**Kick-off: splash-proof metal-geared steering servo, standard size**

A radio-control brand wants us to build a servo under its own name for cars, crawlers and small boats. Its customers break plastic gears and drown cheap servos. It sells in the middle of the market: cost matters, but returns would hurt more. Volume is 100,000 a year.

**Performance at 6.6 V**
- 20 kg cm at stall, for seconds, including 20 kg hung at 10 mm; 0.65 N m in continued work
- 60 degrees in 0.16 s, unloaded
- 180 degrees of travel, with no more than 10 degrees of overrun at either end, whatever the signal
- No more than 1 degree of lost motion

**Fit**
- Frame opening 41.5 x 21 mm; 4.3 mm fixing holes on 49.5 x 10 mm
- At most 30 mm below the mounting face and 19 mm above it, 60 mm long over the fixings
- 10 mm free beyond the output end, below the frame, for the lead
- Standard 25-tooth, 5.9 mm output spline, 4 mm long, tapped M3
- Three-core lead of at least 200 mm with the usual keyed 2.54 mm plug; 4.8 to 6.6 V, peaks below 5 A; 500 to 2,500 microsecond pulse
- At most 70 g

**Use**
- Mud, rain and spray, to IP54; no diving
- A 20 N tug on the lead must not reach the electronics
- Owners replace damaged gears at home with a screwdriver, without soldering
- The brand's bright blue must show, and its label needs a flat place

We mould plastics and metal powders, die-cast, stamp, machine, cut gears and build circuit boards. Our regular suppliers cover extrusions, forgings, rubber, springs, magnets, motors, bearings, plating and printing.

## Design

## What 20 kg cm does inside the box

20 kg at 10 mm is 1.96 N m. On an output wheel of 8.5 mm pitch radius that is 1.96 / 0.0085 = 230 N at the teeth. The 20.5 mm body allows little more radius, so this force governs the last gears, their pin and the output bearings. A hung 20 kg adds 196 N sideways on the spline.

Continued work at 0.65 N m draws about 1.2 A. The motor's resistance is 6.6 V / 3.3 A = 2 ohm, so it makes 1.2² x 2 = 2.9 W of heat in a sealed box.

## A ratio between torque and speed

I take a brushed motor, 17 mm across and 20 long: 17,000 rpm, 11.5 mN m at stall. With four meshes at 90 %, torque needs at least 1.96 / (0.0115 x 0.9⁴) = 260:1. Speed allows at most 17,000 x 6 / 375 = 272:1. The train 50/9 x 49/11 x 35/10 x 34/11 gives 267.7:1.

| Choice | Taken | Alternative | Why it loses |
|---|---|---|---|
| Stages | Four | Three, keeping the last mesh | The other two need 9.3:1 each: 84 teeth of module 0.3 are 25 mm across, wider than the opening |
| Gear axes | Folded on two pins | All in a row | 38.25 mm of centres plus end radii of 8.8 and 8.5 make 55.6 mm, against 41.5 |
| Motor | Brushed | Brushless | Needs three half-bridges and rotor sensing, too dear here |
| Middle of case | Aluminium | Plastic | 2.9 W through 1.65 mm of plastic round the motor adds about 15 K, and little heat spreads |
| Position sensor | Potentiometer | Magnet and chip | No contact wear, but it needs a second small board under the output |

## Folding the train over the motor

The output stands at x = -10, the middle pin at 1.25, and the motor with the far pin above it at 10.25. Gears 1 and 3 share the middle pin.

The far pin needs a foot above the motor pinion, so the deck bridges that pinion with a hood and a post. Wheel 2 is a hat over the post. A flat wheel would have to start above the post and lift the rest of the train by 4.45 mm, past the 19 mm limit.

Wheels pass each other with 0.45 mm; each gear floats 0.15 mm.

## Which teeth need steel

With a form factor of about 0.35, root stress at stall is force / (face x module x 0.35):

- **Output mesh:** 230 / (3.9 x 0.5 x 0.35) = 340 MPa. Brass would yield. The output gear is hardened stainless, moulded with its spline and stop dog.
- **Wheel 3:** 100 / (2.2 x 0.4 x 0.35) = 325 MPa. Heat-treated steel.
- **Wheel 2:** 30 / (1.5 x 0.3 x 0.35) = 190 MPa. Brass yields at about 310 MPa half-hard, so it will do.
- **Wheel 1:** 7.5 / (1.0 x 0.3 x 0.35) = 71 MPa. Aluminium keeps the fastest wheel light.

Pinions 1 to 3 are case-hardened. Each has its teeth turned down at one end and pressed into a matching toothed hole, so torque does not rest on friction.

## Holding the output straight

Two 6 x 10 x 2.5 mm ball bearings sit 8.4 mm apart, the lower one inside the gear's hub. The tooth force along the line of action is 230 / cos 20° = 245 N. The lower bearing takes 6.3 / 8.4 of it, 184 N, against a static rating of about 220 N.

Outer rings are pressed in and inner rings slip on, so lifting the cover never pulls through the balls. The cover is a push fit on the deck's spigots, which line up the two bearing seats.

The dog meets cover lugs 95 degrees from neutral. At 6.35 mm radius stall puts 310 N on 2.2 x 2.3 mm of lug, 61 MPa.

## Keeping spray out

Each end of the metal case has a 0.9 mm silicone cord in a 0.7 mm gap, squeezed by 22 %. The cover bottoms on the deck, 0.1 mm clear of the case. O-rings seal the shaft and the four screw heads.

The lead's boot grips a notch in the wall. Its inner shoulder bears on about 8 mm², so a 20 N tug makes 2.5 MPa.

## Pieces and how they are made

| Piece | Material | Process and what it asks |
|---|---|---|
| Middle case | Aluminium 6063-T6 | Extruded, sawn, milled from both ends, anodised blue; constant section |
| Top and bottom covers, gear deck | PA6-GF30 | Injection moulded; 0.5 degree draft on the main walls |
| Gaskets (2) | Silicone | Pressed; parted at mid height, off the sealing lines |
| Cable boot | TPU | Moulded over the lead |
| Label | PET | Die cut |
| Output gear | Stainless 420 | Metal injection moulded, tapped, hardened, seats ground |
| Coupler | Acetal | Injection moulded |
| Wheels 1, 2, 3 | Aluminium 7075-T6, brass C360, 42CrMo4 | Turned, broached, hobbed |
| Pinions 1 to 3 | 16MnCr5 | Turned, reamed, hobbed, case-hardened |
| Motor pinion | Brass C360 | Turned, hobbed |
| Foot bush, pin bushes (2) | Brass C360 | Turned, knurled, reamed |
| Control board | FR4 | Etched, placed, reflowed |

Bought: motor, 5 kilohm potentiometer, bearings, hardened 2 mm dowels, screws, O-rings, lead and plug. The middle dowel has a close length, 14 +0/-0.2 mm, because a plain dowel may be 0.5 mm longer and would then lift the cover.

## Board and wires

The board lies beside the motor, between case ledges and cover posts, with 0.15 mm of play so that it cannot hold the cover off its gasket. An H-bridge drives the motor. A shunt limits current to 4 A at a reversal and to 1.2 A after 3 s of stall; a thermistor cuts the drive at 70 °C.

The potentiometer's wires have a loop, so the board can be soldered beside the case. No wire crosses a moving joint.

## Assembly and a gear change

1. Press gears, bushes and bearings together, and the far pin into its post.
2. Fix motor and potentiometer to the deck, and lower it into the case, the motor bedded in heat-conducting silicone.
3. Slide gear 1 under the post and drop in the middle pin. Fit gear 2, the output and gear 3, then the gasket and top cover.
4. Solder and stow the board; fit the lower gasket, boot, bottom cover and four long screws.

For service the screws come out from below and the top cover lifts. They free the bottom cover too, so the owner must hold it on. Gear 3, the output and gear 2 then lift out in that order. The middle pin is drawn by hand, and gear 1 slides out from under the post. The bedded motor holds the deck in place.

## Check against the brief

The model still has the two 6 x 10 x 2.5 mm bearings, with the boss and hub sized for them; the change to these required below is not yet in it.

- **20 kg cm:** reached cold by this sum, missed warm. 2.02 N m before the bridge's loss and about 1.98 after it, a margin of 1 %. Copper gains 0.4 % resistance per kelvin, so 3 K in the winding uses that up. The motor needs more stall torque, then is to be tested warm. The middle pin can tilt in both bushes. Its foot carries about 130 N, 4.9 mm below the edge of gear 3's bore, which bends it with 130 x 4.9 / 0.785 = 810 MPa, well below the yield of steel at 60 HRC, over 1,500 MPa.
- **20 kg hung at 10 mm:** missed for the bearings. The upper one sees 196 x 13.15 / 8.4 = 307 N before any tooth force, above its rating. With the tooth force, the lower one can see 184 + 196 x 4.75 / 8.4 = 295 N. A 12 mm bearing would need a wider boss than this one of 12.4 mm. Before release both must give way to ball bearings with static ratings above 307 + 245 x 2.1 / 8.4 = 368 N at the top and 295 N below. Their size has to be worked out, and both loads again with it, as thicker bearings shift the arms; they will widen the boss and the hub and may take some of the 2.5 mm of height to spare.
- **0.65 N m continued:** missed by this sum. In still air 2.9 W over about 65 cm² at 10 W/m²K adds 45 K, so at 25 °C the thermistor would cut the drive. The motor must lose less or the case shed heat into the frame, then be tested for heat. The flanks of wheels 1 to 3 and the motor pinion have no hard skin and will wear in long running at this load; their life must be worked out, and harder flanks chosen if it is short.
- **0.16 s:** 0.157 s by ratio; to be tested. The start and the drag of gears and seal have only 0.003 s and must be worked out; the motor may have to be faster.
- **Travel and overrun:** 180 degrees and 5 each way by geometry; a hit on the stops at full speed is to be tested.
- **Lost motion:** estimated at 0.94 degrees, 0.04 of it from the 0.01 mm of play in the foot bush; to be tested. That is with dowels of middle size, so the worst tolerances must be added up first.
- **Bay:** met. Body 40.7 x 20.5 mm in 41.5 x 21, 27.1 below the face (limit 30), 16.5 above (19), 54.4 over the ears (60); holes as specified.
- **Lead room:** not shown. The boot stands out 5.4 mm of the 10, and the lead is drawn straight on past them. Turning it in the other 4.6 mm means an inner radius of 3 mm, to be tried; if that is too tight, the boot's nose must be shorter. The servo tips in lead end first on a 41.3 mm slant, so thick frames must be tried.
- **Spline, plug, supply:** met; 25 teeth, 5.9 x 4.2 mm, M3; lead about 230 mm (at least 200), current limit 4 A (below 5). The pulse range is to be tested with the controller.
- **Mass:** to be weighed; a piece-by-piece estimate gives 64.5 g, so 65 g is specified, under the limit.
- **IP54 and 20 N tug:** to be tested.
- **Gear change:** met for gears 1 to 3 and the output, missed for the motor pinion, which is pressed on its shaft. The middle pin is a sliding fit in its foot bush, because a pressed one would lock gear 1 in. For the motor pinion the brand must answer before release: would it accept a ready-soldered spare of case, deck, motor, potentiometer, board and lead?
- **Blue and label:** met, by the anodised case, the blue label above the frame and its flat recess in the cover.
- **Cost at 100,000 a year:** not costed; pieces and assembly must be priced before release.

design.py (build123d, millimetres) builds the pieces and their assembly, and ends with product, the parts list, where each made piece names the folder of its shop programs. Its other words: bodies: what moves as one, the first standing still; joins: how the copies of a body hold; joints: a tree, each at 0 in the pose drawn; couples: gears, screws, belts and cables; cables: drawn only; order: each copy with the way it comes from, and how far; show: about six seconds of the product at work; yearly: how many are made in a year; spec: the ratings, loads, sizes and flows of such a product; drives: what moves each axis; tools: tool points with their payload. Part 1 of 2:

FILE: design.py
"""Standard-size splash-proof digital servo with metal gears: 20 kg cm at 6.6 V, 180 degrees, 65 g."""

import math

from build123d import *


# The servo's own frame: Z runs up the output shaft from the bottom face, X along the case toward the motor.
# Names that end in _Z are levels in it. The covers, the case and the deck share its origin.

# ---- Case
LENGTH, WIDTH, CORNER_R = 40.7, 20.5, 0.8
BOTTOM_SEAM_Z, TOP_SEAM_Z, SHOULDER_Z = 5.3, 26.8, 36.0
DRAFT, EDGE_R, LEAD_IN = 0.5, 0.2, 0.3
BREAK, INSIDE_R = 0.1, 0.3  # edges of small pieces, and inside corners of the covers
SCREW_X, SCREW_Y, SCREW_BOSS_R = 17.8, 7.7, 2.0  # four case screws
CORNERS = [(sx * SCREW_X, sy * SCREW_Y) for sx in (-1, 1) for sy in (-1, 1)]

# ---- Gear train: 50/9 x 49/11 x 35/10 x 34/11 = 267.7 to 1. (module, pinion teeth, wheel teeth, wheel's profile shift)
SHIFT = 0.4  # of each pinion; the first mesh is spread by half a module, to the centres of the next two
MESH_1, MESH_2, MESH_3, MESH_4 = (0.3, 9, 50, 0.5 - SHIFT), (0.3, 11, 49, -SHIFT), (0.4, 10, 35, -SHIFT), (0.5, 11, 34, -SHIFT)
PRESSURE_ANGLE, ROOT_FILLET = 20, 0.2  # degrees, modules
BACKLASH = 0.03  # of each mesh, taken off the wheel; with the play of all bores the output has 0.94 degrees
OUTPUT_X = -10.0
MIDDLE_X = OUTPUT_X + MESH_4[0] * (MESH_4[1] + MESH_4[2]) / 2
MOTOR_X = MIDDLE_X + MESH_2[0] * (MESH_2[1] + MESH_2[2]) / 2  # the far pin stands over the motor
WHEEL_1_T, WHEEL_2_T, WHEEL_3_T, OUTPUT_T = 1.0, 1.5, 2.2, 3.9
WHEEL_GAP, END_FLOAT = 0.45, 0.15  # each wheel passes the next by three times what a gear floats
THRUST = 0.3  # a stub stands this far out of its wheel and takes the end thrust
GEAR_1_Z = 24.8
WHEEL_1_Z = GEAR_1_Z + THRUST
WHEEL_2_Z = WHEEL_1_Z + WHEEL_1_T + WHEEL_GAP
GEAR_3_Z = WHEEL_2_Z + WHEEL_2_T + WHEEL_GAP  # the output's teeth start here too
WHEEL_3_Z = GEAR_3_Z + OUTPUT_T + WHEEL_GAP
GEARS_TOP_Z = WHEEL_3_Z + WHEEL_3_T + THRUST
HAT_D, HAT_BORE, HAT_ROOF = 9.6, 8.0, 1.4  # the second wheel is a hat over the post
HAT_TOP_Z = WHEEL_3_Z - WHEEL_GAP
STUB_1, STUB_2, STUB_3 = (3.6, 2.9), (4.1, 3.5), (6.0, 4.8)  # (pinion's turned-down teeth, wheel's drilled hole)
STUB_PRESS = 0.03  # the wheel's toothed hole is this much tighter than the stub
PIN_D, MIDDLE_PIN_L, FAR_PIN_L, PIN_END = 2.0, 14, 8, 0.2  # dowels that slip into the cover's bushes; the far one is pressed in at its foot, the middle one can be drawn by hand
GEAR_BORE = 2.03
BORE_LEADS = (0.15, 0.3, 0.3)  # of the three pinions
FOOT_BUSH, HEAD_BUSH = (4.5, 2.015), (5.0, 2.02)  # (seat, reamed bore)
BUSH_L, BUSH_PRESS, BUSH_VENT = 1.6, 0.04, 1.5  # knurled; the foot bush is longer, and its pin stops on the step to the vent
FOOT_DEPTH = 1.7  # down to that step; the middle pin is drawn at its greatest length, and its tip stays clear of the cover
MOTOR_PINION_Z, MOTOR_PINION_T, MOTOR_PINION_BORE = 24.6, 2.0, 1.45

# ---- Output. The spline is the 25T servo standard: 5.9 across, tapped M3
SPLINE_D, SPLINE_TEETH, SPLINE_ROOT_D, SPLINE_LAND = 5.9, 25, 5.3, 0.15
SPLINE_Z, TIP_Z, TIP_CHAMFER = 39.4, 43.6, 0.5
HORN_THREAD, HORN_PITCH, HORN_SINK = 3.0, 0.5, 3.3
HORN_THREAD_L, HORN_DRILL_L, DRILL_POINT = 6.0, 7.5, 140
DIMPLE_D, DIMPLE_R, DIMPLE_ANGLE = 0.6, 2.0, 148
BEARING_BORE, BEARING_D, BEARING_T = 6.0, 10.0, 2.5  # MR106, the size of this servo frame
INNER_RING_D, OUTER_RING_BORE, SHOULDER_D = 7.1, 8.9, 6.8
OUTPUT_Z, HUB_D, RING_RELIEF = 27.1, 11.8, 0.2  # a hub under the teeth takes the lower bearing, 8.4 from the upper
UPPER_BEARING_Z = GEARS_TOP_Z + END_FLOAT
METAL_PRESS, PLASTIC_PRESS, RING_SLIP = 0.005, 0.03, 0.01  # the outer rings are pressed in, the inner rings slip on
SEAL_CORD, SEAL_POCKET_D, SEAL_POCKET_T = 0.8, 7.3, 0.95
SEAL_Z, SHAFT_HOLE = UPPER_BEARING_Z + BEARING_T, 6.2
COUPLER_L, COUPLER_W, COUPLER_T, COUPLER_PRESS = 8.0, 3.0, 1.8, 0.04
COUPLER_SLOT_L, CHEEK_T, CHEEK_GRIP = 6.0, 0.8, 0.04  # two cheeks spring on the potentiometer's tab, each by the grip
COUPLER_Z = OUTPUT_Z + BEARING_T + RING_RELIEF
WEB_R, WEB_RECESS = (4.6, 6.7), 1.5  # the wheel is cored out from above, but for the dog's foot
DOG_R, DOG_W, DOG_TOP_Z = (5.2, 7.5), 2.0, 35.0  # the stop dog on the output gear
TRAVEL, STOP_ANGLE = 90, 95  # commanded, and to the lugs, each way from neutral

# ---- Top cover
PLATFORM_R, PLATFORM_END_X, PLATFORM_Z, PLATFORM_CHAMFER = 9.5, 19.5, 38.2, 0.7
RAMP_TOP_X, RAMP_FOOT_X, STEP_Z, FOOT_BLEND = 13.8, 15.7, 36.8, 0.3
OUTER_RING_D, OUTER_RING_Z, TOP_RING_D, TOP_Z = 13.8, 38.7, 11.0, 39.5
LABEL_X, RECESS_L, RECESS_W, RECESS_R, RECESS_T = 5.1, 15.5, 15.0, 1.5, 0.3
LABEL_T, LABEL_GAP, NOTCH_R, NOTCH_X = 0.2, 0.1, 1.0, -2.1
# The ears fit the standard servo bay: holes on 49.5 x 10
EARS_L, EAR_W, EAR_R, EAR_Z, EAR_T = 54.4, 18.5, 1.5, 27.1, 2.8
EAR_HOLE, EAR_PITCH_X, EAR_PITCH_Y, EAR_SLOT, SLOT_BLEND = 4.3, 49.5, 10.0, 3.0, 0.8
RIB_T, RIB_Z = 1.0, 31.4
TOP_WALL, LOW_CEILING_Z, CEILING_Z, VAULT_R, VAULT_END_X = 2.0, 34.8, 36.8, 7.8, 14.0
GEAR_ROOM_R, BEARING_BOSS_D, BUSH_BOSS_D = 9.05, 12.4, 7.2
WEB_T, PILOT_D, PILOT_L = 1.5, 1.6, 7.5
LUG_T, LUG_Z, LUG_CORE_D, LUG_CORE_R = 3.5, 32.8, 1.4, 7.0

# ---- Middle case and gaskets
CASE_WALL, LIP, CHANNEL_D, CHANNEL_SLIT = 1.6, 0.5, 2.4, 1.4
CORNER_FILL = 4.7  # round the screw channels; the deck is clamped on it
SEAM_GAP = 0.1  # the top cover bottoms on the deck, not on the lip
CASE_TOP_Z = TOP_SEAM_Z - SEAM_GAP
SEAT_D, SEAT_WALL, SECTION_R = 17.2, 1.1, 0.4  # the motor's seat
LEDGE_XS, LEDGE_W, LEDGE_Y = (-12.5, -3.5), 1.6, 7.7  # ribs that carry the deck and the board
GASKET_CORD, GASKET_GAP, GASKET_INSET = 0.9, 0.7, 1.0  # round, squeezed by 22 % in a groove that it fills to 83 %
TONGUE_H, TONGUE_PLAY = 0.7, 0.07
TONGUE_Z = BOTTOM_SEAM_Z + TONGUE_H
POCKET_L, POCKET_W, POCKET_R = 37.7, 17.5, 1.6  # for the deck

# ---- Bottom cover and case screws
CORNER_STEP, CORNER_STEP_X = 1.1, 15.3
BOTTOM_WALL, BOOT_WALL, FLOOR_T = 2.25, 1.5, 1.3
UPSTAND_H, UPSTAND_BREAK = 0.6, 6.8  # the inner wall of the gasket's groove, which the motor's can continues
POST_T, POST_Y, MOTOR_CLEAR = 1.2, (7.5, 8.5), 0.25
BOARD_PLAY = 0.15  # between the posts and the board, so that the cover always closes on its seam and its gasket
SCREW_D, SCREW_L, SCREW_HEAD, SCREW_HOLE = 2.0, 32, (4.0, 0.8), 2.2
SCREW_SEAL_CORD, SCREW_SEAL_POCKET = 0.6, (3.4, 0.48)

# ---- Gear deck
DECK_Z, DECK_TOP_Z, DECK_PLAY, RIM_T = 22.7, 24.7, 0.08, 0.9
RIM_BREAK = 4.0  # where the first wheel leaves no wall that would fill; the gasket spans it
SPIGOT_PRESS = 0.01  # a side: the cover is a push fit on the deck's spigots
RING_H, RING_END_X = 1.3, -6.8  # the spigot round the output, concentric with its post
HORN_H, HORN_X, HORN_Y = 2.4, 13.0, 3.2  # two at the motor end, which catch the cover before the pins do
HOOD_D, HOOD_BORE, HOOD_ROOF_Z, HOOD_TOP_Z, POST_D = 7.4, 4.6, 28.0, 29.2, 4.4
POST_TOP_Z = HAT_TOP_Z - HAT_ROOF - THRUST
FOOT_BUSH_L = GEAR_1_Z - DECK_Z  # flush with the underside, where it stands on the case and the motor
FAR_PIN_Z, FAR_PIN_PRESS, GEAR_CLEAR = 29.0, 0.015, 0.25  # the post takes 30 N of the far pin, the cover's bush the rest
WHEEL_1_LIFT, WHEEL_1_ASIDE = 1.8, 5.0  # the first wheel comes in over the rim and under the far post
POST_RIBS = (0, 60, 120)  # degrees
FENCE_T, FENCE_H, SEAT_PLAY = 1.0, 3.0, 0.05

# ---- Motor, potentiometer and board
MOTOR_D, MOTOR_L, MOTOR_BOSS, MOTOR_TAIL = 17.0, 20.0, (6.0, 1.0), (5.0, 0.8)
MOTOR_SHAFT_D, MOTOR_TAG, MOTOR_TAG_Y = 1.5, (1.6, 0.3, 1.1), 6.0
MOTOR_SCREW_Y, MOTOR_SCREW_D, MOTOR_SCREW_L, MOTOR_SCREW_HEAD = 5.6, 1.6, 3, (3.2, 1.3)
MOTOR_SCREW_Z, MOTOR_THREAD_L = 23.6, 2.8
POT_D, POT_FLATS, POT_T, POT_COLLAR = 12.0, 11.0, 4.5, (5.0, 1.0)
POT_SHAFT_D, POT_HOLE, POT_TAB_T = 3.2, 3.5, 1.2
POT_LUG, POT_LUG_X, POT_LUG_PITCH = (0.3, 1.0, 1.5), -3.6, 2.5
POT_SCREW_X, POT_SCREW_L, POT_SCREW_HEAD, POT_BOSS_D = -2.8, 5, (6.0, 1.4), 4.2
POT_PRESS, POT_PROUD = 0.04, 0.05  # in its fence; and over the boss, on which the screw's head then seats
BOARD_L, BOARD_W, BOARD_T, BOARD_CUT, BOARD_X, BOARD_Z = 18.6, 16.8, 1.0, 4.5, -9.2, 9.5
# Wire holes in the board, from its middle
LEAD_HOLES, LEAD_HOLE_D = [(-3.8, -2.0), (-3.8, 0.0), (-3.8, 2.0)], 0.9  # signal, plus, ground
MOTOR_HOLES, MOTOR_HOLE_D = [(7.9, -4.9), (7.9, 4.9)], 0.8
POT_HOLES, POT_HOLE_D = [(-7.9, -1.8), (-7.9, 0.0), (-7.9, 1.8)], 0.6

# ---- Boot, lead and plug
LEAD_Z, LEAD_WIRE, LEAD_WEB = 4.7, 1.5, 0.5
FLANGE, FLANGE_T = (7.8, 4.2), 1.4
NOSE, NOSE_L, NOSE_TAPER, BOOT_R = (6.2, 3.2), 4.0, 4, 0.8
NOTCH_W, NOTCH_H, NECK_SQUEEZE, INNER_FLANGE_T = 6.0, 2 * (TONGUE_Z - LEAD_Z), 0.1, 1.1
MOTOR_WIRE, POT_WIRE = 1.0, 0.8
LOOP_AT, LOOP_R, LOOP_PITCH = (-6.4, -1.2, 13.8), 4.6, 1.1  # the service loop of the potentiometer's wires
PLUG, PLUG_KEY, PLUG_PITCH = (14.0, 7.9, 2.7), 0.7, 2.54  # JR servo plug

# ---- Ratings
STALL_TORQUE, WORKING_TORQUE, SPEED = 1.96, 0.65, 375  # N m, N m, degrees a second
VOLTS, STALL_AMPS = 6.6, 3.3

BASE = (Align.CENTER, Align.CENTER, Align.MIN)
HANGING = (Align.CENTER, Align.CENTER, Align.MAX)


def level(z):
    return Plane.XY.offset(z)


def tip_radius(module, teeth, shift):
    return module * (teeth / 2 + 1 + shift)


def wheel_radius(mesh):
    return tip_radius(mesh[0], mesh[2], mesh[3])


def pinion_radius(mesh):
    return tip_radius(mesh[0], mesh[1], SHIFT)


def tooth_gaps(module, teeth, shift, backlash=0.0):
    """The gaps between involute teeth, one tooth standing on +X."""
    pressure = math.radians(PRESSURE_ANGLE)
    base = module * teeth / 2 * math.cos(pressure)
    root = module * (teeth / 2 - 1.25 + shift)
    outside = tip_radius(module, teeth, shift) + 0.05 * module
    thickness = module * (math.pi / 2 + 2 * shift * math.tan(pressure)) - backlash

    def flank(r, side):
        roll = math.acos(min(base / r, 1))
        half_tooth = thickness / (module * teeth) + (math.tan(pressure) - pressure) - (math.tan(roll) - roll)
        a = side * (math.pi / teeth - half_tooth)
        return r * math.cos(a), r * math.sin(a)

    start = base if base - root > module / 4 else root  # below the base circle the flank is radial
    radii = [start + (outside - start) * f for f in (0, 0.1, 0.3, 0.6, 1)]
    with BuildSketch() as gap:
        with BuildLine():
            for side in (-1, 1):
                Spline(*[flank(r, side) for r in radii])
                if start > root:
                    Line(flank(root, side), flank(base, side))
            ThreePointArc(flank(root, -1), (root, 0), flank(root, 1))
            ThreePointArc(flank(outside, -1), (outside + 0.05 * module, 0), flank(outside, 1))
        make_face()
        fillet(gap.vertices().group_by(Axis.X)[0], ROOT_FILLET * module)
    with BuildSketch() as gaps:
        with PolarLocations(0, teeth, start_angle=180 / teeth):
            add(gap.sketch)
    return gaps.sketch


def spline_gaps():
    """The straight-sided grooves of the spline, with a land at each root and each crest."""
    root, crest = SPLINE_ROOT_D / 2, SPLINE_D / 2
    mouth = crest * math.sin(math.pi / SPLINE_TEETH) - SPLINE_LAND / 2
    with BuildSketch() as gaps:
        with PolarLocations(0, SPLINE_TEETH):
            Polygon((root, -SPLINE_LAND / 2), (crest, -mouth), (crest, mouth), (root, SPLINE_LAND / 2), align=None)
    return gaps.sketch


def toothed_hole(mesh, stub):
    """The broached hole of a wheel, which grips the turned-down teeth of its pinion."""
    with BuildSketch() as hole:
        Circle((stub[0] - STUB_PRESS) / 2)
        add(tooth_gaps(mesh[0], mesh[1], SHIFT, STUB_PRESS), mode=Mode.SUBTRACT)
        Circle(stub[1] / 2)
    return hole.sketch


def corner_pads(radius, reach=4.0):
    """A pad at each case screw: round about the screw, and running out past the corner of the case."""
    off = reach / 2
    with BuildSketch() as pads:
        with Locations(*[(x + math.copysign(off, x), y + math.copysign(off, y)) for x, y in CORNERS]):
            RectangleRounded(2 * radius + reach, 2 * radius + reach, radius)
    return pads.sketch


def rebate_outline(inset):
    """The case's outline drawn in by inset, its corners round about the screws."""
    with BuildSketch() as outline:
        RectangleRounded(LENGTH - 2 * inset, WIDTH - 2 * inset, WIDTH / 2 - SCREW_Y - inset)
    return outline.sketch


def platform_outline(radius, end_x):
    """Round about the output, square at the motor end."""
    with BuildSketch() as outline:
        with BuildLine():
            ThreePointArc((OUTPUT_X, radius), (OUTPUT_X - radius, 0), (OUTPUT_X, -radius))
            Polyline((OUTPUT_X, -radius), (end_x, -radius), (end_x, radius), (OUTPUT_X, radius))
        make_face()
    return outline.sketch


def spigot_outline():
    """A push fit in the mouth of the top cover: round about the output, square at the motor end, and clear of the screw bosses."""
    with BuildSketch() as outline:
        with Locations((OUTPUT_X, 0)):
            Rectangle(LENGTH / 2 - TOP_WALL + SPIGOT_PRESS - OUTPUT_X, WIDTH - 2 * (TOP_WALL - SPIGOT_PRESS), align=(Align.MIN, Align.CENTER))
        add(corner_pads(SCREW_BOSS_R + BREAK), mode=Mode.SUBTRACT)
        with Locations((OUTPUT_X, 0)):
            Circle(GEAR_ROOM_R + SPIGOT_PRESS)
    return outline.sketch


def gear_room():
    """The hollow of the top cover, as its mould's core forms it."""
    with BuildPart() as room:
        with BuildSketch(level(TOP_SEAM_Z)):
            with Locations((OUTPUT_X, 0)):
                Rectangle(LENGTH / 2 - TOP_WALL - OUTPUT_X, WIDTH - 2 * TOP_WALL, align=(Align.MIN, Align.CENTER))
        extrude(amount=LOW_CEILING_Z - TOP_SEAM_Z, taper=DRAFT)
        fillet(room.edges().group_by(Axis.Z)[-1], INSIDE_R)
        with BuildSketch(level(TOP_SEAM_Z)):  # bosses of the case screws
            add(corner_pads(SCREW_BOSS_R))
        extrude(amount=LOW_CEILING_Z - TOP_SEAM_Z, taper=-DRAFT, mode=Mode.SUBTRACT)
        with BuildSketch(level(TOP_SEAM_Z)):  # round room of the output gear
            with Locations((OUTPUT_X, 0)):
                Circle(GEAR_ROOM_R)
        extrude(amount=LOW_CEILING_Z - TOP_SEAM_Z, taper=DRAFT)
        with BuildSketch(level(LOW_CEILING_Z)):  # vault under the platform
            add(platform_outline(VAULT_R, VAULT_END_X))
        extrude(amount=CEILING_Z - LOW_CEILING_Z, taper=2 * DRAFT)
        fillet(room.edges().group_by(Axis.Z)[-1], INSIDE_R)
        with BuildSketch(level(CEILING_Z)):  # bosses of the bearing and the two bushes, tied by a web
            with Locations((OUTPUT_X, 0)):
                Circle(BEARING_BOSS_D / 2)
            with Locations((MIDDLE_X, 0), (MOTOR_X, 0)):
                Circle(BUSH_BOSS_D / 2)
            with Locations((MOTOR_X, 0)):
                Rectangle(VAULT_END_X - MOTOR_X, BUSH_BOSS_D, align=(Align.MIN, Align.CENTER))
            with Locations(((OUTPUT_X + VAULT_END_X) / 2, 0)):
                Rectangle(VAULT_END_X - OUTPUT_X, WEB_T)
        extrude(amount=UPPER_BEARING_Z - CEILING_Z, mode=Mode.SUBTRACT)
        with BuildSketch(level(LUG_Z)):  # stop lugs, which the dog meets face to face
            for side in (-1, 1):
                with Locations(Location((OUTPUT_X, 0), side * (180 - STOP_ANGLE))):
                    with Locations((DOG_R[0], -side * (DOG_W + LUG_T) / 2)):
                        Rectangle(WIDTH / 2 - DOG_R[0], LUG_T, align=(Align.MIN, Align.CENTER))
        extrude(amount=CEILING_Z - LUG_Z, taper=-DRAFT, mode=Mode.SUBTRACT)
        for side in (-1, 1):  # each is cored, so that the platform shows no sink
            with Locations(Location((OUTPUT_X, 0, LUG_Z), side * (180 - STOP_ANGLE))):
                with Locations((LUG_CORE_R, -side * (DOG_W + LUG_T) / 2)):
                    height = CEILING_Z - LUG_Z - INSIDE_R
                    Cone(LUG_CORE_D / 2, LUG_CORE_D / 2 - height * math.tan(math.radians(DRAFT)), height, align=BASE)
        with Locations((OUTPUT_X, 0, UPPER_BEARING_Z)):  # bearing seat, and the O-ring's pocket above it
            seat_r = (BEARING_D - PLASTIC_PRESS) / 2
            Cylinder(seat_r, SEAL_Z - UPPER_BEARING_Z, align=BASE)
            Cone(seat_r + LEAD_IN, seat_r, LEAD_IN, align=BASE)
            Cylinder(SEAL_POCKET_D / 2, SEAL_Z + SEAL_POCKET_T - UPPER_BEARING_Z, align=BASE)
        with Locations((MIDDLE_X, 0, UPPER_BEARING_Z), (MOTOR_X, 0, UPPER_BEARING_Z)):
            Cylinder(HEAD_BUSH[0] / 2, BUSH_L, align=BASE)
            Cone(HEAD_BUSH[0] / 2 + LEAD_IN, HEAD_BUSH[0] / 2, LEAD_IN, align=BASE)
            Cylinder(PIN_D / 2 + EDGE_R, BUSH_L + PIN_END, align=BASE)  # room for the pin's tip
    return room.part


def ears():
    """Both ears, each with a rib and two holes that open to its tip."""
    with BuildPart() as plate:
        with BuildSketch(level(EAR_Z)) as outline:
            RectangleRounded(EARS_L, EAR_W, EAR_R)
            with GridLocations(EAR_PITCH_X, EAR_PITCH_Y, 2, 2):
                Circle(EAR_HOLE / 2, mode=Mode.SUBTRACT)
            with GridLocations(EARS_L, EAR_PITCH_Y, 2, 2):
                Rectangle(EARS_L - EAR_PITCH_X, EAR_SLOT, mode=Mode.SUBTRACT)
            for end, blend in ((-1, EDGE_R), (0, SLOT_BLEND)):  # each slot is blended into the tip and into its hole
                on_slots = outline.vertices().filter_by(lambda v: math.isclose(abs(abs(v.Y) - EAR_PITCH_Y / 2), EAR_SLOT / 2))
                fillet(on_slots.group_by(lambda v: round(abs(v.X), 3))[end], blend)
        extrude(amount=EAR_T)
        fillet(plate.edges().group_by(Axis.Z)[-1], BREAK)
        rib_end, rib_root = EARS_L / 2 - EDGE_R, LENGTH / 2 - EDGE_R
        with BuildSketch(Plane.XZ):
            Polygon((-rib_end, EAR_Z + EAR_T), (rib_end, EAR_Z + EAR_T), (rib_root, RIB_Z), (-rib_root, RIB_Z), align=None)
        extrude(amount=RIB_T / 2, both=True)
    return plate.part


def make_top_cover():
    with BuildPart() as cover:
        with BuildSketch(level(TOP_SEAM_Z)):  # skirt
            RectangleRounded(LENGTH, WIDTH, CORNER_R)
        extrude(amount=SHOULDER_Z - TOP_SEAM_Z, taper=DRAFT)
        fillet(cover.edges().group_by(Axis.Z)[-1], EDGE_R)
        with BuildSketch(level(SHOULDER_Z)):  # platform
            add(platform_outline(PLATFORM_R, PLATFORM_END_X))
        extrude(amount=PLATFORM_Z - SHOULDER_Z, taper=2 * DRAFT)
        chamfer(cover.edges().group_by(Axis.Z)[-1], PLATFORM_CHAMFER)
        with BuildSketch(Plane.XZ):  # ramp and step at the motor end
            Polygon((RAMP_TOP_X, PLATFORM_Z), (RAMP_FOOT_X, STEP_Z), (LENGTH / 2, STEP_Z), (LENGTH / 2, PLATFORM_Z), align=None)
        extrude(amount=WIDTH, both=True, mode=Mode.SUBTRACT)
        shoulder = cover.faces().filter_by(Plane.XY).filter_by_position(Axis.Z, SHOULDER_Z - BREAK, SHOULDER_Z + BREAK)[0]
        fillet(shoulder.inner_wires()[0].edges(), FOOT_BLEND)  # blend at the platform's foot
        for d, z0, z1 in ((OUTER_RING_D, PLATFORM_Z, OUTER_RING_Z), (TOP_RING_D, OUTER_RING_Z, TOP_Z)):
            with BuildSketch(level(z0)):  # rings round the shaft
                with Locations((OUTPUT_X, 0)):
                    Circle(d / 2)
            extrude(amount=z1 - z0, taper=4 * DRAFT)
            fillet(cover.edges(Select.LAST).filter_by(GeomType.CIRCLE), EDGE_R)
        with BuildSketch(level(PLATFORM_Z)):  # recess for the label, with its notch
            with Locations((LABEL_X, 0)):
                RectangleRounded(RECESS_L, RECESS_W, RECESS_R)
            with Locations((NOTCH_X, 0)):
                Circle(NOTCH_R - EDGE_R / 2)
        extrude(amount=-RECESS_T, mode=Mode.SUBTRACT)

        add(ears())

        add(gear_room(), mode=Mode.SUBTRACT)
        with Locations((OUTPUT_X, 0, TOP_Z)):
            Cylinder(SHAFT_HOLE / 2, TOP_Z - CEILING_Z, align=HANGING, mode=Mode.SUBTRACT)
        with Locations(*[(x, y, TOP_SEAM_Z) for x, y in CORNERS]):  # pilot holes for the case screws
            Cone(PILOT_D / 2, PILOT_D / 2 - PILOT_L * math.tan(math.radians(DRAFT)), PILOT_L, align=BASE, mode=Mode.SUBTRACT)
            Cone(SCREW_D / 2, PILOT_D / 2 - BREAK, LEAD_IN, align=BASE, mode=Mode.SUBTRACT)
    return cover.part


def case_section(seat_d=SEAT_D):
    """The extruded section of the middle case: the board's bay, the motor's seat and four screw channels, each slit toward the inside."""
    inner_l, inner_w = LENGTH - 2 * CASE_WALL, WIDTH - 2 * CASE_WALL
    with BuildSketch() as bay:
        with Locations((-inner_l / 2, 0)):
            Rectangle(inner_l / 2 + MOTOR_X, inner_w, align=(Align.MIN, Align.CENTER))
        chamfer(bay.vertices().group_by(Axis.X)[0], CORNER_FILL)
        with Locations((MOTOR_X, 0)):
            Circle(SEAT_D / 2 + SEAT_WALL, mode=Mode.SUBTRACT)
        with Locations(*[(x, side * inner_w / 2) for x in LEDGE_XS for side in (-1, 1)]):
            RectangleRounded(LEDGE_W, inner_w - 2 * LEDGE_Y, SECTION_R, mode=Mode.SUBTRACT)
        fillet(bay.vertices().group_by(Axis.X)[-1], SECTION_R)
    with BuildSketch() as section:
        RectangleRounded(LENGTH, WIDTH, CORNER_R)
        add(bay.sketch, mode=Mode.SUBTRACT)
        with Locations((MOTOR_X, 0)):
            Circle(seat_d / 2, mode=Mode.SUBTRACT)
        for x, y in CORNERS:
            with Locations(Location((x, y), math.degrees(math.atan2(-y / SCREW_Y, -x / SCREW_X)))):
                Circle(CHANNEL_D / 2, mode=Mode.SUBTRACT)
                Rectangle(CORNER_FILL, CHANNEL_SLIT, align=(Align.MIN, Align.CENTER), mode=Mode.SUBTRACT)
    return section.sketch


def make_middle_case():
    with BuildPart() as case:
        with BuildSketch(level(BOTTOM_SEAM_Z)):
            add(case_section())
        extrude(amount=CASE_TOP_Z - BOTTOM_SEAM_Z)
        with BuildSketch(level(TOP_SEAM_Z)):  # rebate for the top gasket; the deck's rim is the inner wall of its groove
            add(rebate_outline(LIP))
        extrude(amount=-GASKET_GAP, mode=Mode.SUBTRACT)
        with BuildSketch(level(TOP_SEAM_Z)):  # pocket for the deck
            RectangleRounded(POCKET_L, POCKET_W, POCKET_R)
        extrude(amount=DECK_Z - TOP_SEAM_Z, mode=Mode.SUBTRACT)
        with BuildSketch(level(BOTTOM_SEAM_Z)):  # rebate for the bottom gasket and the cover's tongue
            add(rebate_outline(LIP))
        extrude(amount=TONGUE_H + GASKET_GAP, mode=Mode.SUBTRACT)
        with BuildSketch(level(BOTTOM_SEAM_Z)):  # the ribs are cut back to ledges for the board
            with Locations(*[(x, 0) for x in LEDGE_XS]):
                Rectangle(LEDGE_W + 2 * SECTION_R, WIDTH - 2 * CASE_WALL)
        extrude(amount=BOARD_Z + BOARD_T - BOTTOM_SEAM_Z, mode=Mode.SUBTRACT)
        with Locations((-LENGTH / 2, 0, BOTTOM_SEAM_Z)):  # notch in the lip for the boot
            Box(2 * BOOT_WALL, NOTCH_W, TONGUE_H, align=BASE, mode=Mode.SUBTRACT)
    return case.part


def bottom_room():
    """The hollow of the bottom cover."""
    top = TONGUE_Z + UPSTAND_H
    with BuildPart() as room:
        with BuildSketch(level(top)):
            Rectangle(LENGTH - 2 * BOTTOM_WALL, WIDTH - 2 * BOTTOM_WALL)
            with Locations((BOOT_WALL - LENGTH / 2, 0)):  # room for the boot's inner flange
                Rectangle(BOTTOM_WALL, FLANGE[0] + 2 * EDGE_R, align=(Align.MIN, Align.CENTER))
            add(corner_pads(SCREW_BOSS_R), mode=Mode.SUBTRACT)
        extrude(amount=FLOOR_T - top, taper=DRAFT)
        fillet(room.edges().group_by(Axis.Z)[0], INSIDE_R)
        with BuildSketch(level(FLOOR_T)):  # the floor rises over the corner steps
            add(corner_pads(SCREW_X - CORNER_STEP_X + FLOOR_T))
        extrude(amount=CORNER_STEP, mode=Mode.SUBTRACT)
        with BuildSketch(level(top)):  # relief round the motor
            with Locations((MOTOR_X, 0)):
                Circle(MOTOR_D / 2 + MOTOR_CLEAR)
        extrude(amount=FLOOR_T + CORNER_STEP - top, taper=DRAFT)
    return room.part


def make_bottom_cover():
    with BuildPart() as cover:
        with BuildSketch(level(BOTTOM_SEAM_Z)):
            RectangleRounded(LENGTH, WIDTH, CORNER_R)
        extrude(amount=-BOTTOM_SEAM_Z, taper=DRAFT)
        with BuildSketch():  # steps for the screw heads
            add(corner_pads(SCREW_X - CORNER_STEP_X))
        extrude(amount=CORNER_STEP, mode=Mode.SUBTRACT)
        fillet(cover.edges().group_by(Axis.Z)[0], EDGE_R)
        treads = cover.edges().filter_by(Plane.XY).filter_by_position(Axis.Z, CORNER_STEP - BREAK, CORNER_STEP + BREAK)
        fillet([e for e in treads if abs(e.center().X) > LENGTH / 2 - CORNER_R or abs(e.center().Y) > WIDTH / 2 - CORNER_R], EDGE_R)
        with BuildSketch(level(BOTTOM_SEAM_Z)):  # tongue that enters the case and presses the gasket
            add(rebate_outline(LIP + TONGUE_PLAY))
        extrude(amount=TONGUE_H)
        chamfer(cover.edges().group_by(Axis.Z)[-1], BREAK)
        with BuildSketch(level(TONGUE_Z)):  # upstand inside the gasket; the screws, the motor and the boot close its breaks
            Rectangle(LENGTH - 2 * CASE_WALL, WIDTH - 2 * CASE_WALL)
            add(corner_pads(CHANNEL_D / 2 + EDGE_R), mode=Mode.SUBTRACT)
            with Locations((MOTOR_X, 0)):
                Rectangle(UPSTAND_BREAK, WIDTH, mode=Mode.SUBTRACT)
            with Locations((MOTOR_X, 0)):
                Rectangle(WIDTH, UPSTAND_BREAK, mode=Mode.SUBTRACT)
        extrude(amount=UPSTAND_H)
        chamfer(cover.edges().group_by(Axis.Z)[-1], EDGE_R)
        add(bottom_room(), mode=Mode.SUBTRACT)
        post_w, post_y = POST_Y[1] - POST_Y[0], sum(POST_Y) / 2
        with BuildSketch(level(BOARD_Z - BOARD_PLAY)):  # posts that shut the board in under its ledges
            with Locations(*[(x, side * post_y) for x in LEDGE_XS for side in (-1, 1)]):
                Rectangle(POST_T, post_w)
        extrude(amount=FLOOR_T - BOARD_Z + BOARD_PLAY, taper=-DRAFT)
        with Locations((-LENGTH / 2, 0, LEAD_Z - NOTCH_H / 2)):  # notch for the boot
            Box(4 * BOOT_WALL, NOTCH_W, NOTCH_H, align=BASE, mode=Mode.SUBTRACT)
        with Locations(*[(x, y, CORNER_STEP) for x, y in CORNERS]):  # screw holes, with pockets for their O-rings
            height = TONGUE_Z - CORNER_STEP
            Cone(SCREW_HOLE / 2, SCREW_HOLE / 2 + height * math.tan(math.radians(DRAFT)), height, align=BASE, mode=Mode.SUBTRACT)
            Cylinder(SCREW_SEAL_POCKET[0] / 2, SCREW_SEAL_POCKET[1], align=BASE, mode=Mode.SUBTRACT)
    return cover.part


def pot_outline(play=0.0):
    with BuildSketch() as outline:
        Circle(POT_D / 2 + play)
        Rectangle(POT_FLATS + 2 * play, 2 * POT_D, mode=Mode.INTERSECT)
    return outline.sketch


def deck_bores():
    """The holes that enter the deck from below: for the clamp screw, the potentiometer and the motor."""
    with BuildPart() as bores:
        with Locations((POT_SCREW_X, 0, DECK_Z - POT_T)):
            depth = POT_SCREW_L + 2 * LEAD_IN
            Cone(PILOT_D / 2, PILOT_D / 2 - depth * math.tan(math.radians(DRAFT)), depth, align=BASE)
        with Locations((OUTPUT_X, 0, DECK_Z)):
            height = OUTPUT_Z + BEARING_T - DECK_Z
            Cone(POT_HOLE / 2 + height * math.tan(math.radians(DRAFT)), POT_HOLE / 2, height, align=BASE)
            Cylinder(POT_COLLAR[0] / 2 + SEAT_PLAY, POT_COLLAR[1] + BREAK, align=BASE)
        with Locations((MOTOR_X, 0, DECK_Z)):
            height = HOOD_ROOF_Z - DECK_Z
            Cone(HOOD_BORE / 2 + height * math.tan(math.radians(DRAFT)), HOOD_BORE / 2, height, align=BASE)
            Cylinder((MOTOR_BOSS[0] + SEAT_PLAY) / 2, MOTOR_BOSS[1] + BREAK, align=BASE)
    return bores.part


def make_gear_deck():
    """Its spigots centre the top cover on the bearing's post and the pins, and the cover's rim clamps it in the case."""
    deck_l, deck_w = POCKET_L - 2 * DECK_PLAY, POCKET_W - 2 * DECK_PLAY
    well_1, well_2 = wheel_radius(MESH_1) + GEAR_CLEAR, wheel_radius(MESH_2) + GEAR_CLEAR
    with BuildPart() as deck:
        with BuildSketch(level(DECK_Z)):  # tray, notched for the case screws
            Rectangle(deck_l, deck_w)
        extrude(amount=TOP_SEAM_Z - DECK_Z, taper=DRAFT)
        chamfer(deck.edges().group_by(Axis.Z)[0], LEAD_IN)
        with BuildSketch(level(DECK_Z)):
            add(corner_pads(CHANNEL_D / 2))
        extrude(amount=TOP_SEAM_Z - DECK_Z, taper=-DRAFT, mode=Mode.SUBTRACT)
        with BuildSketch(level(TOP_SEAM_Z)):  # spigot round the output
            add(spigot_outline())
            Rectangle(deck_l - 2 * BREAK, deck_w - 2 * BREAK, mode=Mode.INTERSECT)
            with Locations((RING_END_X, 0)):
                Rectangle(LENGTH, WIDTH, align=(Align.MIN, Align.CENTER), mode=Mode.SUBTRACT)
        extrude(amount=RING_H, taper=DRAFT)
        chamfer(deck.edges().group_by(Axis.Z)[-1], LEAD_IN)
        with Locations((OUTPUT_X, 0, TOP_SEAM_Z)):
            Cylinder(HUB_D / 2 + 2 * GEAR_CLEAR, RING_H, align=BASE, mode=Mode.SUBTRACT)
        with BuildSketch(level(TOP_SEAM_Z)):  # spigots at the motor end
            add(spigot_outline())
            with Locations((HORN_X, 0)):
                Rectangle(LENGTH, WIDTH, align=(Align.MIN, Align.CENTER), mode=Mode.INTERSECT)
            Rectangle(LENGTH, 2 * HORN_Y, mode=Mode.SUBTRACT)
        extrude(amount=HORN_H)
        chamfer(deck.edges().group_by(Axis.Z)[-1], LEAD_IN)
        with BuildSketch(level(OUTPUT_Z)):  # post of the lower bearing, round the potentiometer's shaft
            with Locations((OUTPUT_X, 0)):
                Circle(SHOULDER_D / 2)
        extrude(amount=TOP_SEAM_Z - OUTPUT_Z)
        with Locations((OUTPUT_X, 0, OUTPUT_Z)):
            Cylinder((BEARING_BORE - RING_SLIP) / 2, BEARING_T, align=BASE)
        chamfer(deck.edges().group_by(Axis.Z)[-1], LEAD_IN)

        with BuildSketch(level(DECK_TOP_Z)):  # well for the first two wheels, inside the rim that backs the gasket
            with Locations((MIDDLE_X, 0)):
                Circle(well_1)
                Rectangle(RIM_BREAK, WIDTH)
                Rectangle(MOTOR_X - MIDDLE_X, deck_w - 2 * RIM_T, align=(Align.MIN, Align.CENTER))
            with Locations((MOTOR_X, 0)):
                Circle(well_2)
        extrude(amount=POST_TOP_Z - DECK_TOP_Z, taper=-DRAFT, mode=Mode.SUBTRACT)
        with BuildSketch(level(DECK_TOP_Z)):  # the post is braced by ribs, with pockets between them
            with Locations((OUTPUT_X, 0)):
                Circle(HUB_D / 2 + GEAR_CLEAR)
                Circle(SHOULDER_D / 2 + EDGE_R, mode=Mode.SUBTRACT)
                for angle in POST_RIBS:
                    Rectangle(LENGTH, WEB_T, rotation=angle, mode=Mode.SUBTRACT)
            with Locations((MIDDLE_X, 0)):
                Circle(well_1 + WEB_T, mode=Mode.SUBTRACT)
        extrude(amount=TOP_SEAM_Z - DECK_TOP_Z, mode=Mode.SUBTRACT)
        with BuildSketch(level(DECK_TOP_Z)):  # hood over the motor pinion, open toward the first wheel
            with Locations((MOTOR_X, 0)):
                Circle(HOOD_D / 2)
            with Locations((MIDDLE_X, 0)):
                Rectangle(2 * well_1, WIDTH, mode=Mode.SUBTRACT)
        extrude(amount=HOOD_TOP_Z - DECK_TOP_Z, taper=DRAFT)
        with BuildSketch(level(HOOD_ROOF_Z)):  # post of the far pin
            with Locations((MOTOR_X, 0)):
                Circle(POST_D / 2)
        extrude(amount=POST_TOP_Z - HOOD_ROOF_Z, taper=DRAFT)

        with BuildSketch(level(DECK_Z)):  # fence that grips and keys the potentiometer
            with Locations((OUTPUT_X, 0)):
                add(pot_outline(FENCE_T))
                add(pot_outline(-POT_PRESS / 2), mode=Mode.SUBTRACT)
        extrude(amount=-FENCE_H)
        chamfer(deck.faces().sort_by(Axis.Z)[0].inner_wires()[0].edges(), LEAD_IN)
        with BuildSketch(level(DECK_Z)):  # boss of the screw that keeps it there
            with Locations((POT_SCREW_X, 0)):
                Circle(POT_BOSS_D / 2)
            with Locations((OUTPUT_X, 0)):
                add(pot_outline(SEAT_PLAY), mode=Mode.SUBTRACT)
        extrude(amount=POT_PROUD - POT_T, taper=DRAFT)

        add(deck_bores(), mode=Mode.SUBTRACT)
        with Locations((MOTOR_X, 0, POST_TOP_Z)):  # press seats of the far pin and the foot bush
            CounterSinkHole((PIN_D - FAR_PIN_PRESS) / 2, PIN_D / 2 + EDGE_R, POST_TOP_Z - FAR_PIN_Z, 90)
        with Locations((MIDDLE_X, 0, DECK_TOP_Z)):
            Cylinder(FOOT_BUSH[0] / 2, DECK_TOP_Z - DECK_Z, align=HANGING, mode=Mode.SUBTRACT)
            Cone(FOOT_BUSH[0] / 2, FOOT_BUSH[0] / 2 + EDGE_R, EDGE_R, align=HANGING, mode=Mode.SUBTRACT)
        with Locations((MOTOR_X, -MOTOR_SCREW_Y, DECK_TOP_Z), (MOTOR_X, MOTOR_SCREW_Y, DECK_TOP_Z)):
            CounterBoreHole(MOTOR_SCREW_D / 2 + BREAK, MOTOR_SCREW_HEAD[0] / 2 + BREAK, DECK_TOP_Z - MOTOR_SCREW_Z, DECK_TOP_Z - DECK_Z)
    return deck.part


def make_gasket():
    with BuildPart() as gasket:
        with BuildSketch(Plane.YZ):
            with Locations((WIDTH / 2 - GASKET_INSET, 0)):
                Circle(GASKET_CORD / 2)
        sweep(path=rebate_outline(GASKET_INSET).wire())
    return gasket.part


def lead_section():
    """The flat lead: three cores and the webs between them."""
    with BuildSketch() as section:
        Rectangle(2 * LEAD_WIRE, LEAD_WEB)
        with GridLocations(LEAD_WIRE, 0, 3, 1):
            Circle(LEAD_WIRE / 2)
    return section.sketch


def make_cable_boot():
    """Moulded onto the lead, whose insulation it fuses with: it seals the cores and leads their pull into the case's wall.

    Its axis is Z, from the end wall of the case outward.
    """
    with BuildPart() as boot:
        with BuildSketch():
            RectangleRounded(*FLANGE, BOOT_R)
        extrude(amount=FLANGE_T)
        fillet(boot.edges().group_by(Axis.Z)[-1], BOOT_R / 2 + BREAK)
        with BuildSketch(level(FLANGE_T)):
            RectangleRounded(*NOSE, BOOT_R)
        extrude(amount=NOSE_L, taper=NOSE_TAPER)
        with BuildSketch():  # neck, squeezed in the notch
            Rectangle(NOTCH_W + 2 * NECK_SQUEEZE, NOTCH_H + 2 * NECK_SQUEEZE)
        extrude(amount=-BOOT_WALL)
        with BuildSketch(level(-BOOT_WALL)):
            RectangleRounded(FLANGE[0], FLANGE[1] - 2 * LEAD_IN, BOOT_R)
        extrude(amount=-INNER_FLANGE_T)
        extrude(lead_section(), amount=FLANGE_T + NOSE_L, both=True, mode=Mode.SUBTRACT)
    return boot.part


def make_label():
    with BuildPart() as label:
        with BuildSketch():
            RectangleRounded(RECESS_L - 2 * LABEL_GAP, RECESS_W - 2 * LABEL_GAP, RECESS_R - LABEL_GAP)
        extrude(amount=LABEL_T)
    return label.part


def output_profile(stock=0.0):
    """Half the section of the output gear, from the pocket's roof round to the spline's tip; stock is left on both bearing seats."""
    tip, spline_z, shoulder_z, teeth_z = (z - OUTPUT_Z for z in (TIP_Z, SPLINE_Z, GEARS_TOP_Z, GEAR_3_Z))
    shaft_r, seat_r = (BEARING_BORE - RING_SLIP) / 2 + stock, (BEARING_D - METAL_PRESS) / 2
    rim_r, top, relief_z = wheel_radius(MESH_4), teeth_z + OUTPUT_T, BEARING_T + RING_RELIEF
    return [
        (0, relief_z), (OUTER_RING_BORE / 2, relief_z), (OUTER_RING_BORE / 2, BEARING_T),  # relief over the lower bearing's inner ring
        (seat_r - stock, BEARING_T), (seat_r - stock, LEAD_IN + stock), (seat_r + LEAD_IN, 0), (HUB_D / 2, 0), (HUB_D / 2, teeth_z),
        (rim_r, teeth_z), (rim_r, top - BREAK), (rim_r - BREAK, top), (SHOULDER_D / 2, top), (SHOULDER_D / 2, shoulder_z),
        (shaft_r, shoulder_z), (shaft_r, spline_z - LEAD_IN), (SPLINE_D / 2, spline_z),
        (SPLINE_D / 2, tip - TIP_CHAMFER), (SPLINE_D / 2 - TIP_CHAMFER, tip), (0, tip)]


def output_moulding(stock=0.0):
    """Gear, shaft, spline and stop dog in one. Its origin is the middle of the hub's underside."""
    tip, spline_z, teeth_z = (z - OUTPUT_Z for z in (TIP_Z, SPLINE_Z, GEAR_3_Z))
    with BuildPart() as gear:
        with BuildSketch(Plane.XZ):
            Polygon(*output_profile(stock), align=None)
        revolve(axis=Axis.Z)
        with BuildSketch(level(teeth_z)):
            add(tooth_gaps(MESH_4[0], MESH_4[2], MESH_4[3], BACKLASH))
        extrude(amount=OUTPUT_T, mode=Mode.SUBTRACT)
        with BuildSketch(level(spline_z)):
            add(spline_gaps())
        extrude(amount=tip - spline_z, mode=Mode.SUBTRACT)
        with BuildSketch(level(COUPLER_Z - OUTPUT_Z)):  # pocket for the coupler
            SlotOverall(COUPLER_L, COUPLER_W)
        extrude(amount=COUPLER_T, mode=Mode.SUBTRACT)
        with BuildSketch(level(teeth_z + OUTPUT_T)) as recess:
            Circle(WEB_R[1])
            Circle(WEB_R[0], mode=Mode.SUBTRACT)
            Rectangle(WIDTH, 2 * DOG_W, align=(Align.MAX, Align.CENTER), mode=Mode.SUBTRACT)
            fillet(recess.vertices().filter_by_position(Axis.X, -WEB_R[1], 0), LEAD_IN)
        extrude(amount=-WEB_RECESS, mode=Mode.SUBTRACT)
        with BuildSketch(level(teeth_z + OUTPUT_T)):  # stop dog, which points away from the motor at neutral
            with Locations((-sum(DOG_R) / 2, 0)):
                RectangleRounded(DOG_R[1] - DOG_R[0], DOG_W, BREAK)
        extrude(amount=DOG_TOP_Z - GEAR_3_Z - OUTPUT_T, taper=DRAFT)
        with Locations((0, 0, tip)):
            with PolarLocations(DIMPLE_R, 1, start_angle=DIMPLE_ANGLE):  # index dimple
                Cone(0, DIMPLE_D / 2, DIMPLE_D / 2, align=HANGING, mode=Mode.SUBTRACT)
    return gear.part


def make_output_gear():
    core_r = (HORN_THREAD - HORN_PITCH) / 2
    with BuildPart() as gear:
        add(output_moulding())
        with Locations((0, 0, TIP_Z - OUTPUT_Z)):  # M3 for the horn's screw
            CounterSinkHole(HORN_THREAD / 2, HORN_SINK / 2, HORN_THREAD_L, 90)
            Cylinder(core_r, HORN_DRILL_L, align=HANGING, mode=Mode.SUBTRACT)
            with Locations((0, 0, -HORN_DRILL_L)):
                Cone(0, core_r, core_r / math.tan(math.radians(DRILL_POINT / 2)), align=HANGING, mode=Mode.SUBTRACT)
    return gear.part


def wheel_profile(mesh, thickness):
    """Half the section of a plain wheel's blank."""
    r = wheel_radius(mesh)
    return [(0, 0), (r - BREAK, 0), (r, BREAK), (r, thickness - BREAK), (r - BREAK, thickness), (0, thickness)]


def hat_profile():
    """Half the section of the second wheel's blank."""
    top = HAT_TOP_Z - WHEEL_2_Z
    return [(0, top - HAT_ROOF), (HAT_BORE / 2, top - HAT_ROOF), (HAT_BORE / 2, 0), *wheel_profile(MESH_2, WHEEL_2_T)[1:-1],
            (HAT_D / 2, WHEEL_2_T), (HAT_D / 2, top - LEAD_IN), (HAT_D / 2 - LEAD_IN, top), (0, top)]

def pinion_profile(mesh, length, stub_d=None, stub_l=0.0):
    """Half the section of a pinion's blank; the stub is at the bottom."""
    r = pinion_radius(mesh)
    foot = [(stub_d / 2 - BREAK, 0), (stub_d / 2, BREAK), (stub_d / 2, stub_l), (r, stub_l)] if stub_d else [(r - BREAK, 0), (r, BREAK)]
    return [(0, 0), *foot, (r, length - BREAK), (r - BREAK, length), (0, length)]


FIRST_PINION = pinion_profile(MESH_2, GEAR_3_Z - GEAR_1_Z, STUB_1[0], WHEEL_1_T + THRUST)
SECOND_PINION = pinion_profile(MESH_3, GEARS_TOP_Z - POST_TOP_Z, STUB_2[0], HAT_ROOF + THRUST)
THIRD_PINION = pinion_profile(MESH_4, GEARS_TOP_Z - GEAR_3_Z, STUB_3[0], WHEEL_3_T + THRUST)
MOTOR_PINION = pinion_profile(MESH_1, MOTOR_PINION_T)


def wheel(profile, mesh, pinion_mesh, stub):
    height = max(z for _, z in profile)
    with BuildPart() as part:
        with BuildSketch(Plane.XZ):
            Polygon(*profile, align=None)
        revolve(axis=Axis.Z)
        extrude(tooth_gaps(mesh[0], mesh[2], mesh[3], BACKLASH), amount=height, mode=Mode.SUBTRACT)
        extrude(toothed_hole(pinion_mesh, stub), amount=height, mode=Mode.SUBTRACT)
    return part.part


def pinion(profile, mesh, bore, lead_in):
    height = max(z for _, z in profile)
    with BuildPart() as part:
        with BuildSketch(Plane.XZ):
            Polygon(*profile, align=None)
        revolve(axis=Axis.Z)
        Cylinder(bore / 2, height, align=BASE, mode=Mode.SUBTRACT)
        chamfer(part.edges().filter_by(GeomType.CIRCLE).group_by(SortBy.RADIUS)[0], lead_in)
        extrude(tooth_gaps(mesh[0], mesh[1], SHIFT), amount=height, mode=Mode.SUBTRACT)
    return part.part


def make_first_wheel():
    return wheel(wheel_profile(MESH_1, WHEEL_1_T), MESH_1, MESH_2, STUB_1)


def make_second_wheel():
    return wheel(hat_profile(), MESH_2, MESH_3, STUB_2)


def make_third_wheel():
    return wheel(wheel_profile(MESH_3, WHEEL_3_T), MESH_3, MESH_4, STUB_3)


def make_first_pinion():
    return pinion(FIRST_PINION, MESH_2, GEAR_BORE, BORE_LEADS[0])


def make_second_pinion():
    return pinion(SECOND_PINION, MESH_3, GEAR_BORE, BORE_LEADS[1])


def make_third_pinion():
    return pinion(THIRD_PINION, MESH_4, GEAR_BORE, BORE_LEADS[2])


def make_motor_pinion():
    return pinion(MOTOR_PINION, MESH_1, MOTOR_PINION_BORE, BREAK)


def bush(seat, bore, length, depth):
    """The pin enters at z = 0, through the lead-in."""
    with BuildPart() as part:
        Cylinder((seat + BUSH_PRESS) / 2, length, align=BASE)
        chamfer(part.edges().filter_by(GeomType.CIRCLE), EDGE_R)
        Cylinder(BUSH_VENT / 2, length, align=BASE, mode=Mode.SUBTRACT)
        Cylinder(bore / 2, depth, align=BASE, mode=Mode.SUBTRACT)
        Cone(bore / 2 + LEAD_IN, bore / 2, LEAD_IN, align=BASE, mode=Mode.SUBTRACT)
    return part.part


def make_pin_bush():
    return bush(*HEAD_BUSH, BUSH_L, BUSH_L)


def make_foot_bush():
    return bush(*FOOT_BUSH, FOOT_BUSH_L, FOOT_DEPTH)


def make_coupler():
    """Its ends are pressed into the output gear. Between them the cheeks stand free, grip the tab without play and give to its run-out."""
    slot_w = POT_TAB_T - 2 * CHEEK_GRIP
    with BuildPart() as coupler:
        with BuildSketch():
            SlotOverall(COUPLER_L + COUPLER_PRESS, COUPLER_W + COUPLER_PRESS)
        extrude(amount=COUPLER_T)
        chamfer(coupler.edges().group_by(Axis.Z)[-1], LEAD_IN)
        with BuildSketch():
            with GridLocations(0, slot_w + 2 * CHEEK_T + COUPLER_W, 1, 2):  # waist
                RectangleRounded(COUPLER_L - COUPLER_W, COUPLER_W, LEAD_IN)
            SlotOverall(COUPLER_SLOT_L, slot_w)
        extrude(amount=COUPLER_T, mode=Mode.SUBTRACT)
        chamfer(coupler.faces().sort_by(Axis.Z)[0].inner_wires()[0].edges(), EDGE_R)
    return coupler.part


def board_outline():
    with BuildSketch() as outline:
        Rectangle(BOARD_L, BOARD_W)
        chamfer(outline.vertices().group_by(Axis.X)[0], BOARD_CUT)  # clear of the case's corners
    return outline.sketch


def make_control_board():
    with BuildPart() as board:
        with BuildSketch():
            add(board_outline())
            for holes, d in ((LEAD_HOLES, LEAD_HOLE_D), (MOTOR_HOLES, MOTOR_HOLE_D), (POT_HOLES, POT_HOLE_D)):
                with Locations(*holes):
                    Circle(d / 2, mode=Mode.SUBTRACT)
        extrude(amount=BOARD_T)
    return board.part


# ---- Bought parts


def make_motor_can():
    """Its front face lies on z = 0."""
    with BuildPart() as can:
        Cylinder(MOTOR_D / 2, MOTOR_L, align=HANGING)
        fillet(can.edges().filter_by(GeomType.CIRCLE), 2 * LEAD_IN)
        Cylinder(MOTOR_BOSS[0] / 2, MOTOR_BOSS[1], align=BASE)
        chamfer(can.edges().group_by(Axis.Z)[-1], LEAD_IN)
        with Locations((0, 0, -MOTOR_L)):
            Cylinder(MOTOR_TAIL[0] / 2, MOTOR_TAIL[1], align=HANGING)
            with GridLocations(0, 2 * MOTOR_TAG_Y, 1, 2):
                Box(*MOTOR_TAG, align=HANGING)
        with Locations((0, 0, -MOTOR_L)):
            Cylinder((MOTOR_SHAFT_D + SEAT_PLAY) / 2, MOTOR_L + MOTOR_BOSS[1], align=BASE, mode=Mode.SUBTRACT)
        with GridLocations(0, 2 * MOTOR_SCREW_Y, 1, 2):
            Cylinder(MOTOR_SCREW_D / 2, MOTOR_THREAD_L, align=HANGING, mode=Mode.SUBTRACT)
    return can.part


def make_motor_shaft():
    with BuildPart() as shaft:
        with Locations((0, 0, -MOTOR_L)):
            Cylinder(MOTOR_SHAFT_D / 2, MOTOR_L + MOTOR_PINION_Z + MOTOR_PINION_T - DECK_Z, align=BASE)
        chamfer(shaft.edges().filter_by(GeomType.CIRCLE), BREAK)
    return shaft.part


def make_pot_body():
    """Its seating face lies on z = 0."""
    with BuildPart() as body:
        extrude(pot_outline(), amount=-POT_T)
        Cylinder(POT_COLLAR[0] / 2, POT_COLLAR[1], align=BASE)
        chamfer(body.edges().group_by(Axis.Z)[-1], LEAD_IN)
        with Locations((POT_LUG_X, 0, -POT_T)):
            with GridLocations(0, POT_LUG_PITCH, 1, 3):
                Box(*POT_LUG, align=HANGING)
        with Locations((0, 0, -POT_T / 2)):
            Cylinder((POT_SHAFT_D + SEAT_PLAY) / 2, POT_T, align=BASE, mode=Mode.SUBTRACT)
    return body.part


def make_pot_shaft():
    shoulder = COUPLER_Z - DECK_Z - BREAK
    with BuildPart() as shaft:
        with Locations((0, 0, -POT_T / 2)):
            Cylinder(POT_SHAFT_D / 2, shoulder + POT_T / 2, align=BASE)
        with BuildSketch(level(shoulder)):  # tab
            SlotOverall(POT_SHAFT_D - BREAK, POT_TAB_T)
        extrude(amount=COUPLER_T - BREAK)
        chamfer(shaft.edges().group_by(Axis.Z)[-1], EDGE_R)
    return shaft.part


def make_bearing_inner():
    with BuildPart() as ring:
        Cylinder(INNER_RING_D / 2, BEARING_T, align=BASE)
        Cylinder(BEARING_BORE / 2, BEARING_T, align=BASE, mode=Mode.SUBTRACT)
        chamfer(ring.edges().filter_by(GeomType.CIRCLE).group_by(SortBy.RADIUS)[0], BREAK)
    return ring.part


def make_bearing_outer():
    """The outer ring."""
    with BuildPart() as ring:
        Cylinder(BEARING_D / 2, BEARING_T, align=BASE)
        chamfer(ring.edges().filter_by(GeomType.CIRCLE), BREAK)
        with Locations((0, 0, 0), (0, 0, BEARING_T)):
            Cylinder(OUTER_RING_BORE / 2, 2 * BREAK, mode=Mode.SUBTRACT)
        Cylinder((INNER_RING_D + BREAK) / 2, BEARING_T, align=BASE, mode=Mode.SUBTRACT)
    return ring.part


def dowel(d, length):
    """At the middle of its tolerance, m6."""
    with BuildPart() as pin:
        Cylinder((d + METAL_PRESS) / 2, length, align=BASE)
        chamfer(pin.edges().filter_by(GeomType.CIRCLE), PIN_END)
    return pin.part


def make_middle_pin():
    return dowel(PIN_D, MIDDLE_PIN_L)


def make_far_pin():
    return dowel(PIN_D, FAR_PIN_L)


def pan_screw(d, length, head):
    """A cross-recessed round-edged head on z = 0, the shank toward -z."""
    head_d, head_t = head
    with BuildPart() as screw:
        Cylinder(head_d / 2, head_t, align=BASE)
        fillet(screw.edges().group_by(Axis.Z)[-1], 0.6 * head_t)
        Cylinder(d / 2, length, align=HANGING)
        chamfer(screw.edges().group_by(Axis.Z)[0], d / 8)
        for plane in (Plane.XZ, Plane.YZ):
            with BuildSketch(plane):
                Polygon((-d / 2, head_t), (-d / 8, head_t / 4), (d / 8, head_t / 4), (d / 2, head_t), align=None)
            extrude(amount=d / 9, both=True, mode=Mode.SUBTRACT)
    return screw.part


def make_case_screw():
    return pan_screw(SCREW_D, SCREW_L, SCREW_HEAD)


def make_motor_screw():
    return pan_screw(MOTOR_SCREW_D, MOTOR_SCREW_L, MOTOR_SCREW_HEAD)


def make_pot_screw():
    return pan_screw(SCREW_D, POT_SCREW_L, POT_SCREW_HEAD)


def o_ring(bore, cord):
    with BuildPart() as ring:
        Torus((bore + cord) / 2, cord / 2)
    return ring.part


def make_shaft_seal():
    """As it sits: in the middle of its gland, squeezed alike by shaft and pocket."""
    return o_ring((BEARING_BORE - RING_SLIP + SEAL_POCKET_D) / 2 - SEAL_CORD, SEAL_CORD)


def make_screw_seal():
    return o_ring(SCREW_D, SCREW_SEAL_CORD)


def make_plug():
    """It lies on z = 0; the wires enter at x = 0 and the sockets open toward +x."""
    length, width, height = PLUG
    with BuildPart() as plug:
        Box(length, width, height, align=(Align.MIN, Align.CENTER, Align.MIN))
        chamfer(plug.edges().filter_by(Axis.X).group_by(Axis.Z)[-1], PLUG_KEY)  # the bevels are its key
        with Locations(*[(length, k * PLUG_PITCH, height / 2) for k in (-1, 0, 1)]):
            Box(length, 1.0, 1.0, mode=Mode.SUBTRACT)
        with Locations(*[(0, k * PLUG_PITCH, height / 2) for k in (-1, 0, 1)]):
            Box(length / 4, LEAD_WIRE + BREAK, LEAD_WIRE + BREAK, mode=Mode.SUBTRACT)
        with Locations(*[(0.6 * length, k * PLUG_PITCH, 0) for k in (-1, 0, 1)]):  # windows of the contacts' latches
            Box(length / 5, LEAD_WIRE, 1.0, mode=Mode.SUBTRACT)
    return plug.part


HEEL = (LENGTH / 2 - BOTTOM_SEAM_Z * math.tan(math.radians(DRAFT)), 0.9 * EDGE_R)
LEAN = math.atan2(EARS_L / 2 - HEEL[0], EAR_Z - HEEL[1])
ALONG, UP = Vector(-math.sin(LEAN), 0, -math.cos(LEAN)), Vector(-math.cos(LEAN), 0, math.sin(LEAN))
FRAME = Plane(origin=(LENGTH / 2, 0, -(ALONG * HEEL[0] + UP * HEEL[1]).Z), x_dir=ALONG, z_dir=UP)
PLUG_AT = (58.0, -22.0, 0.0)


def at(x=0.0, y=0.0, z=0.0, turn=0.0, flip=False):
    """A place in the servo's frame."""
    return FRAME.location * Location((x, y, z), (0, 0, turn)) * Location((0, 0, 0), (180 * flip, 0, 0))


def point(x, y, z):
    return [round(v, 4) for v in FRAME.from_local_coords((x, y, z))]


def move(x, y, z):
    return [round(v, 4) for v in FRAME.x_dir * x + FRAME.y_dir * y + FRAME.z_dir * z]
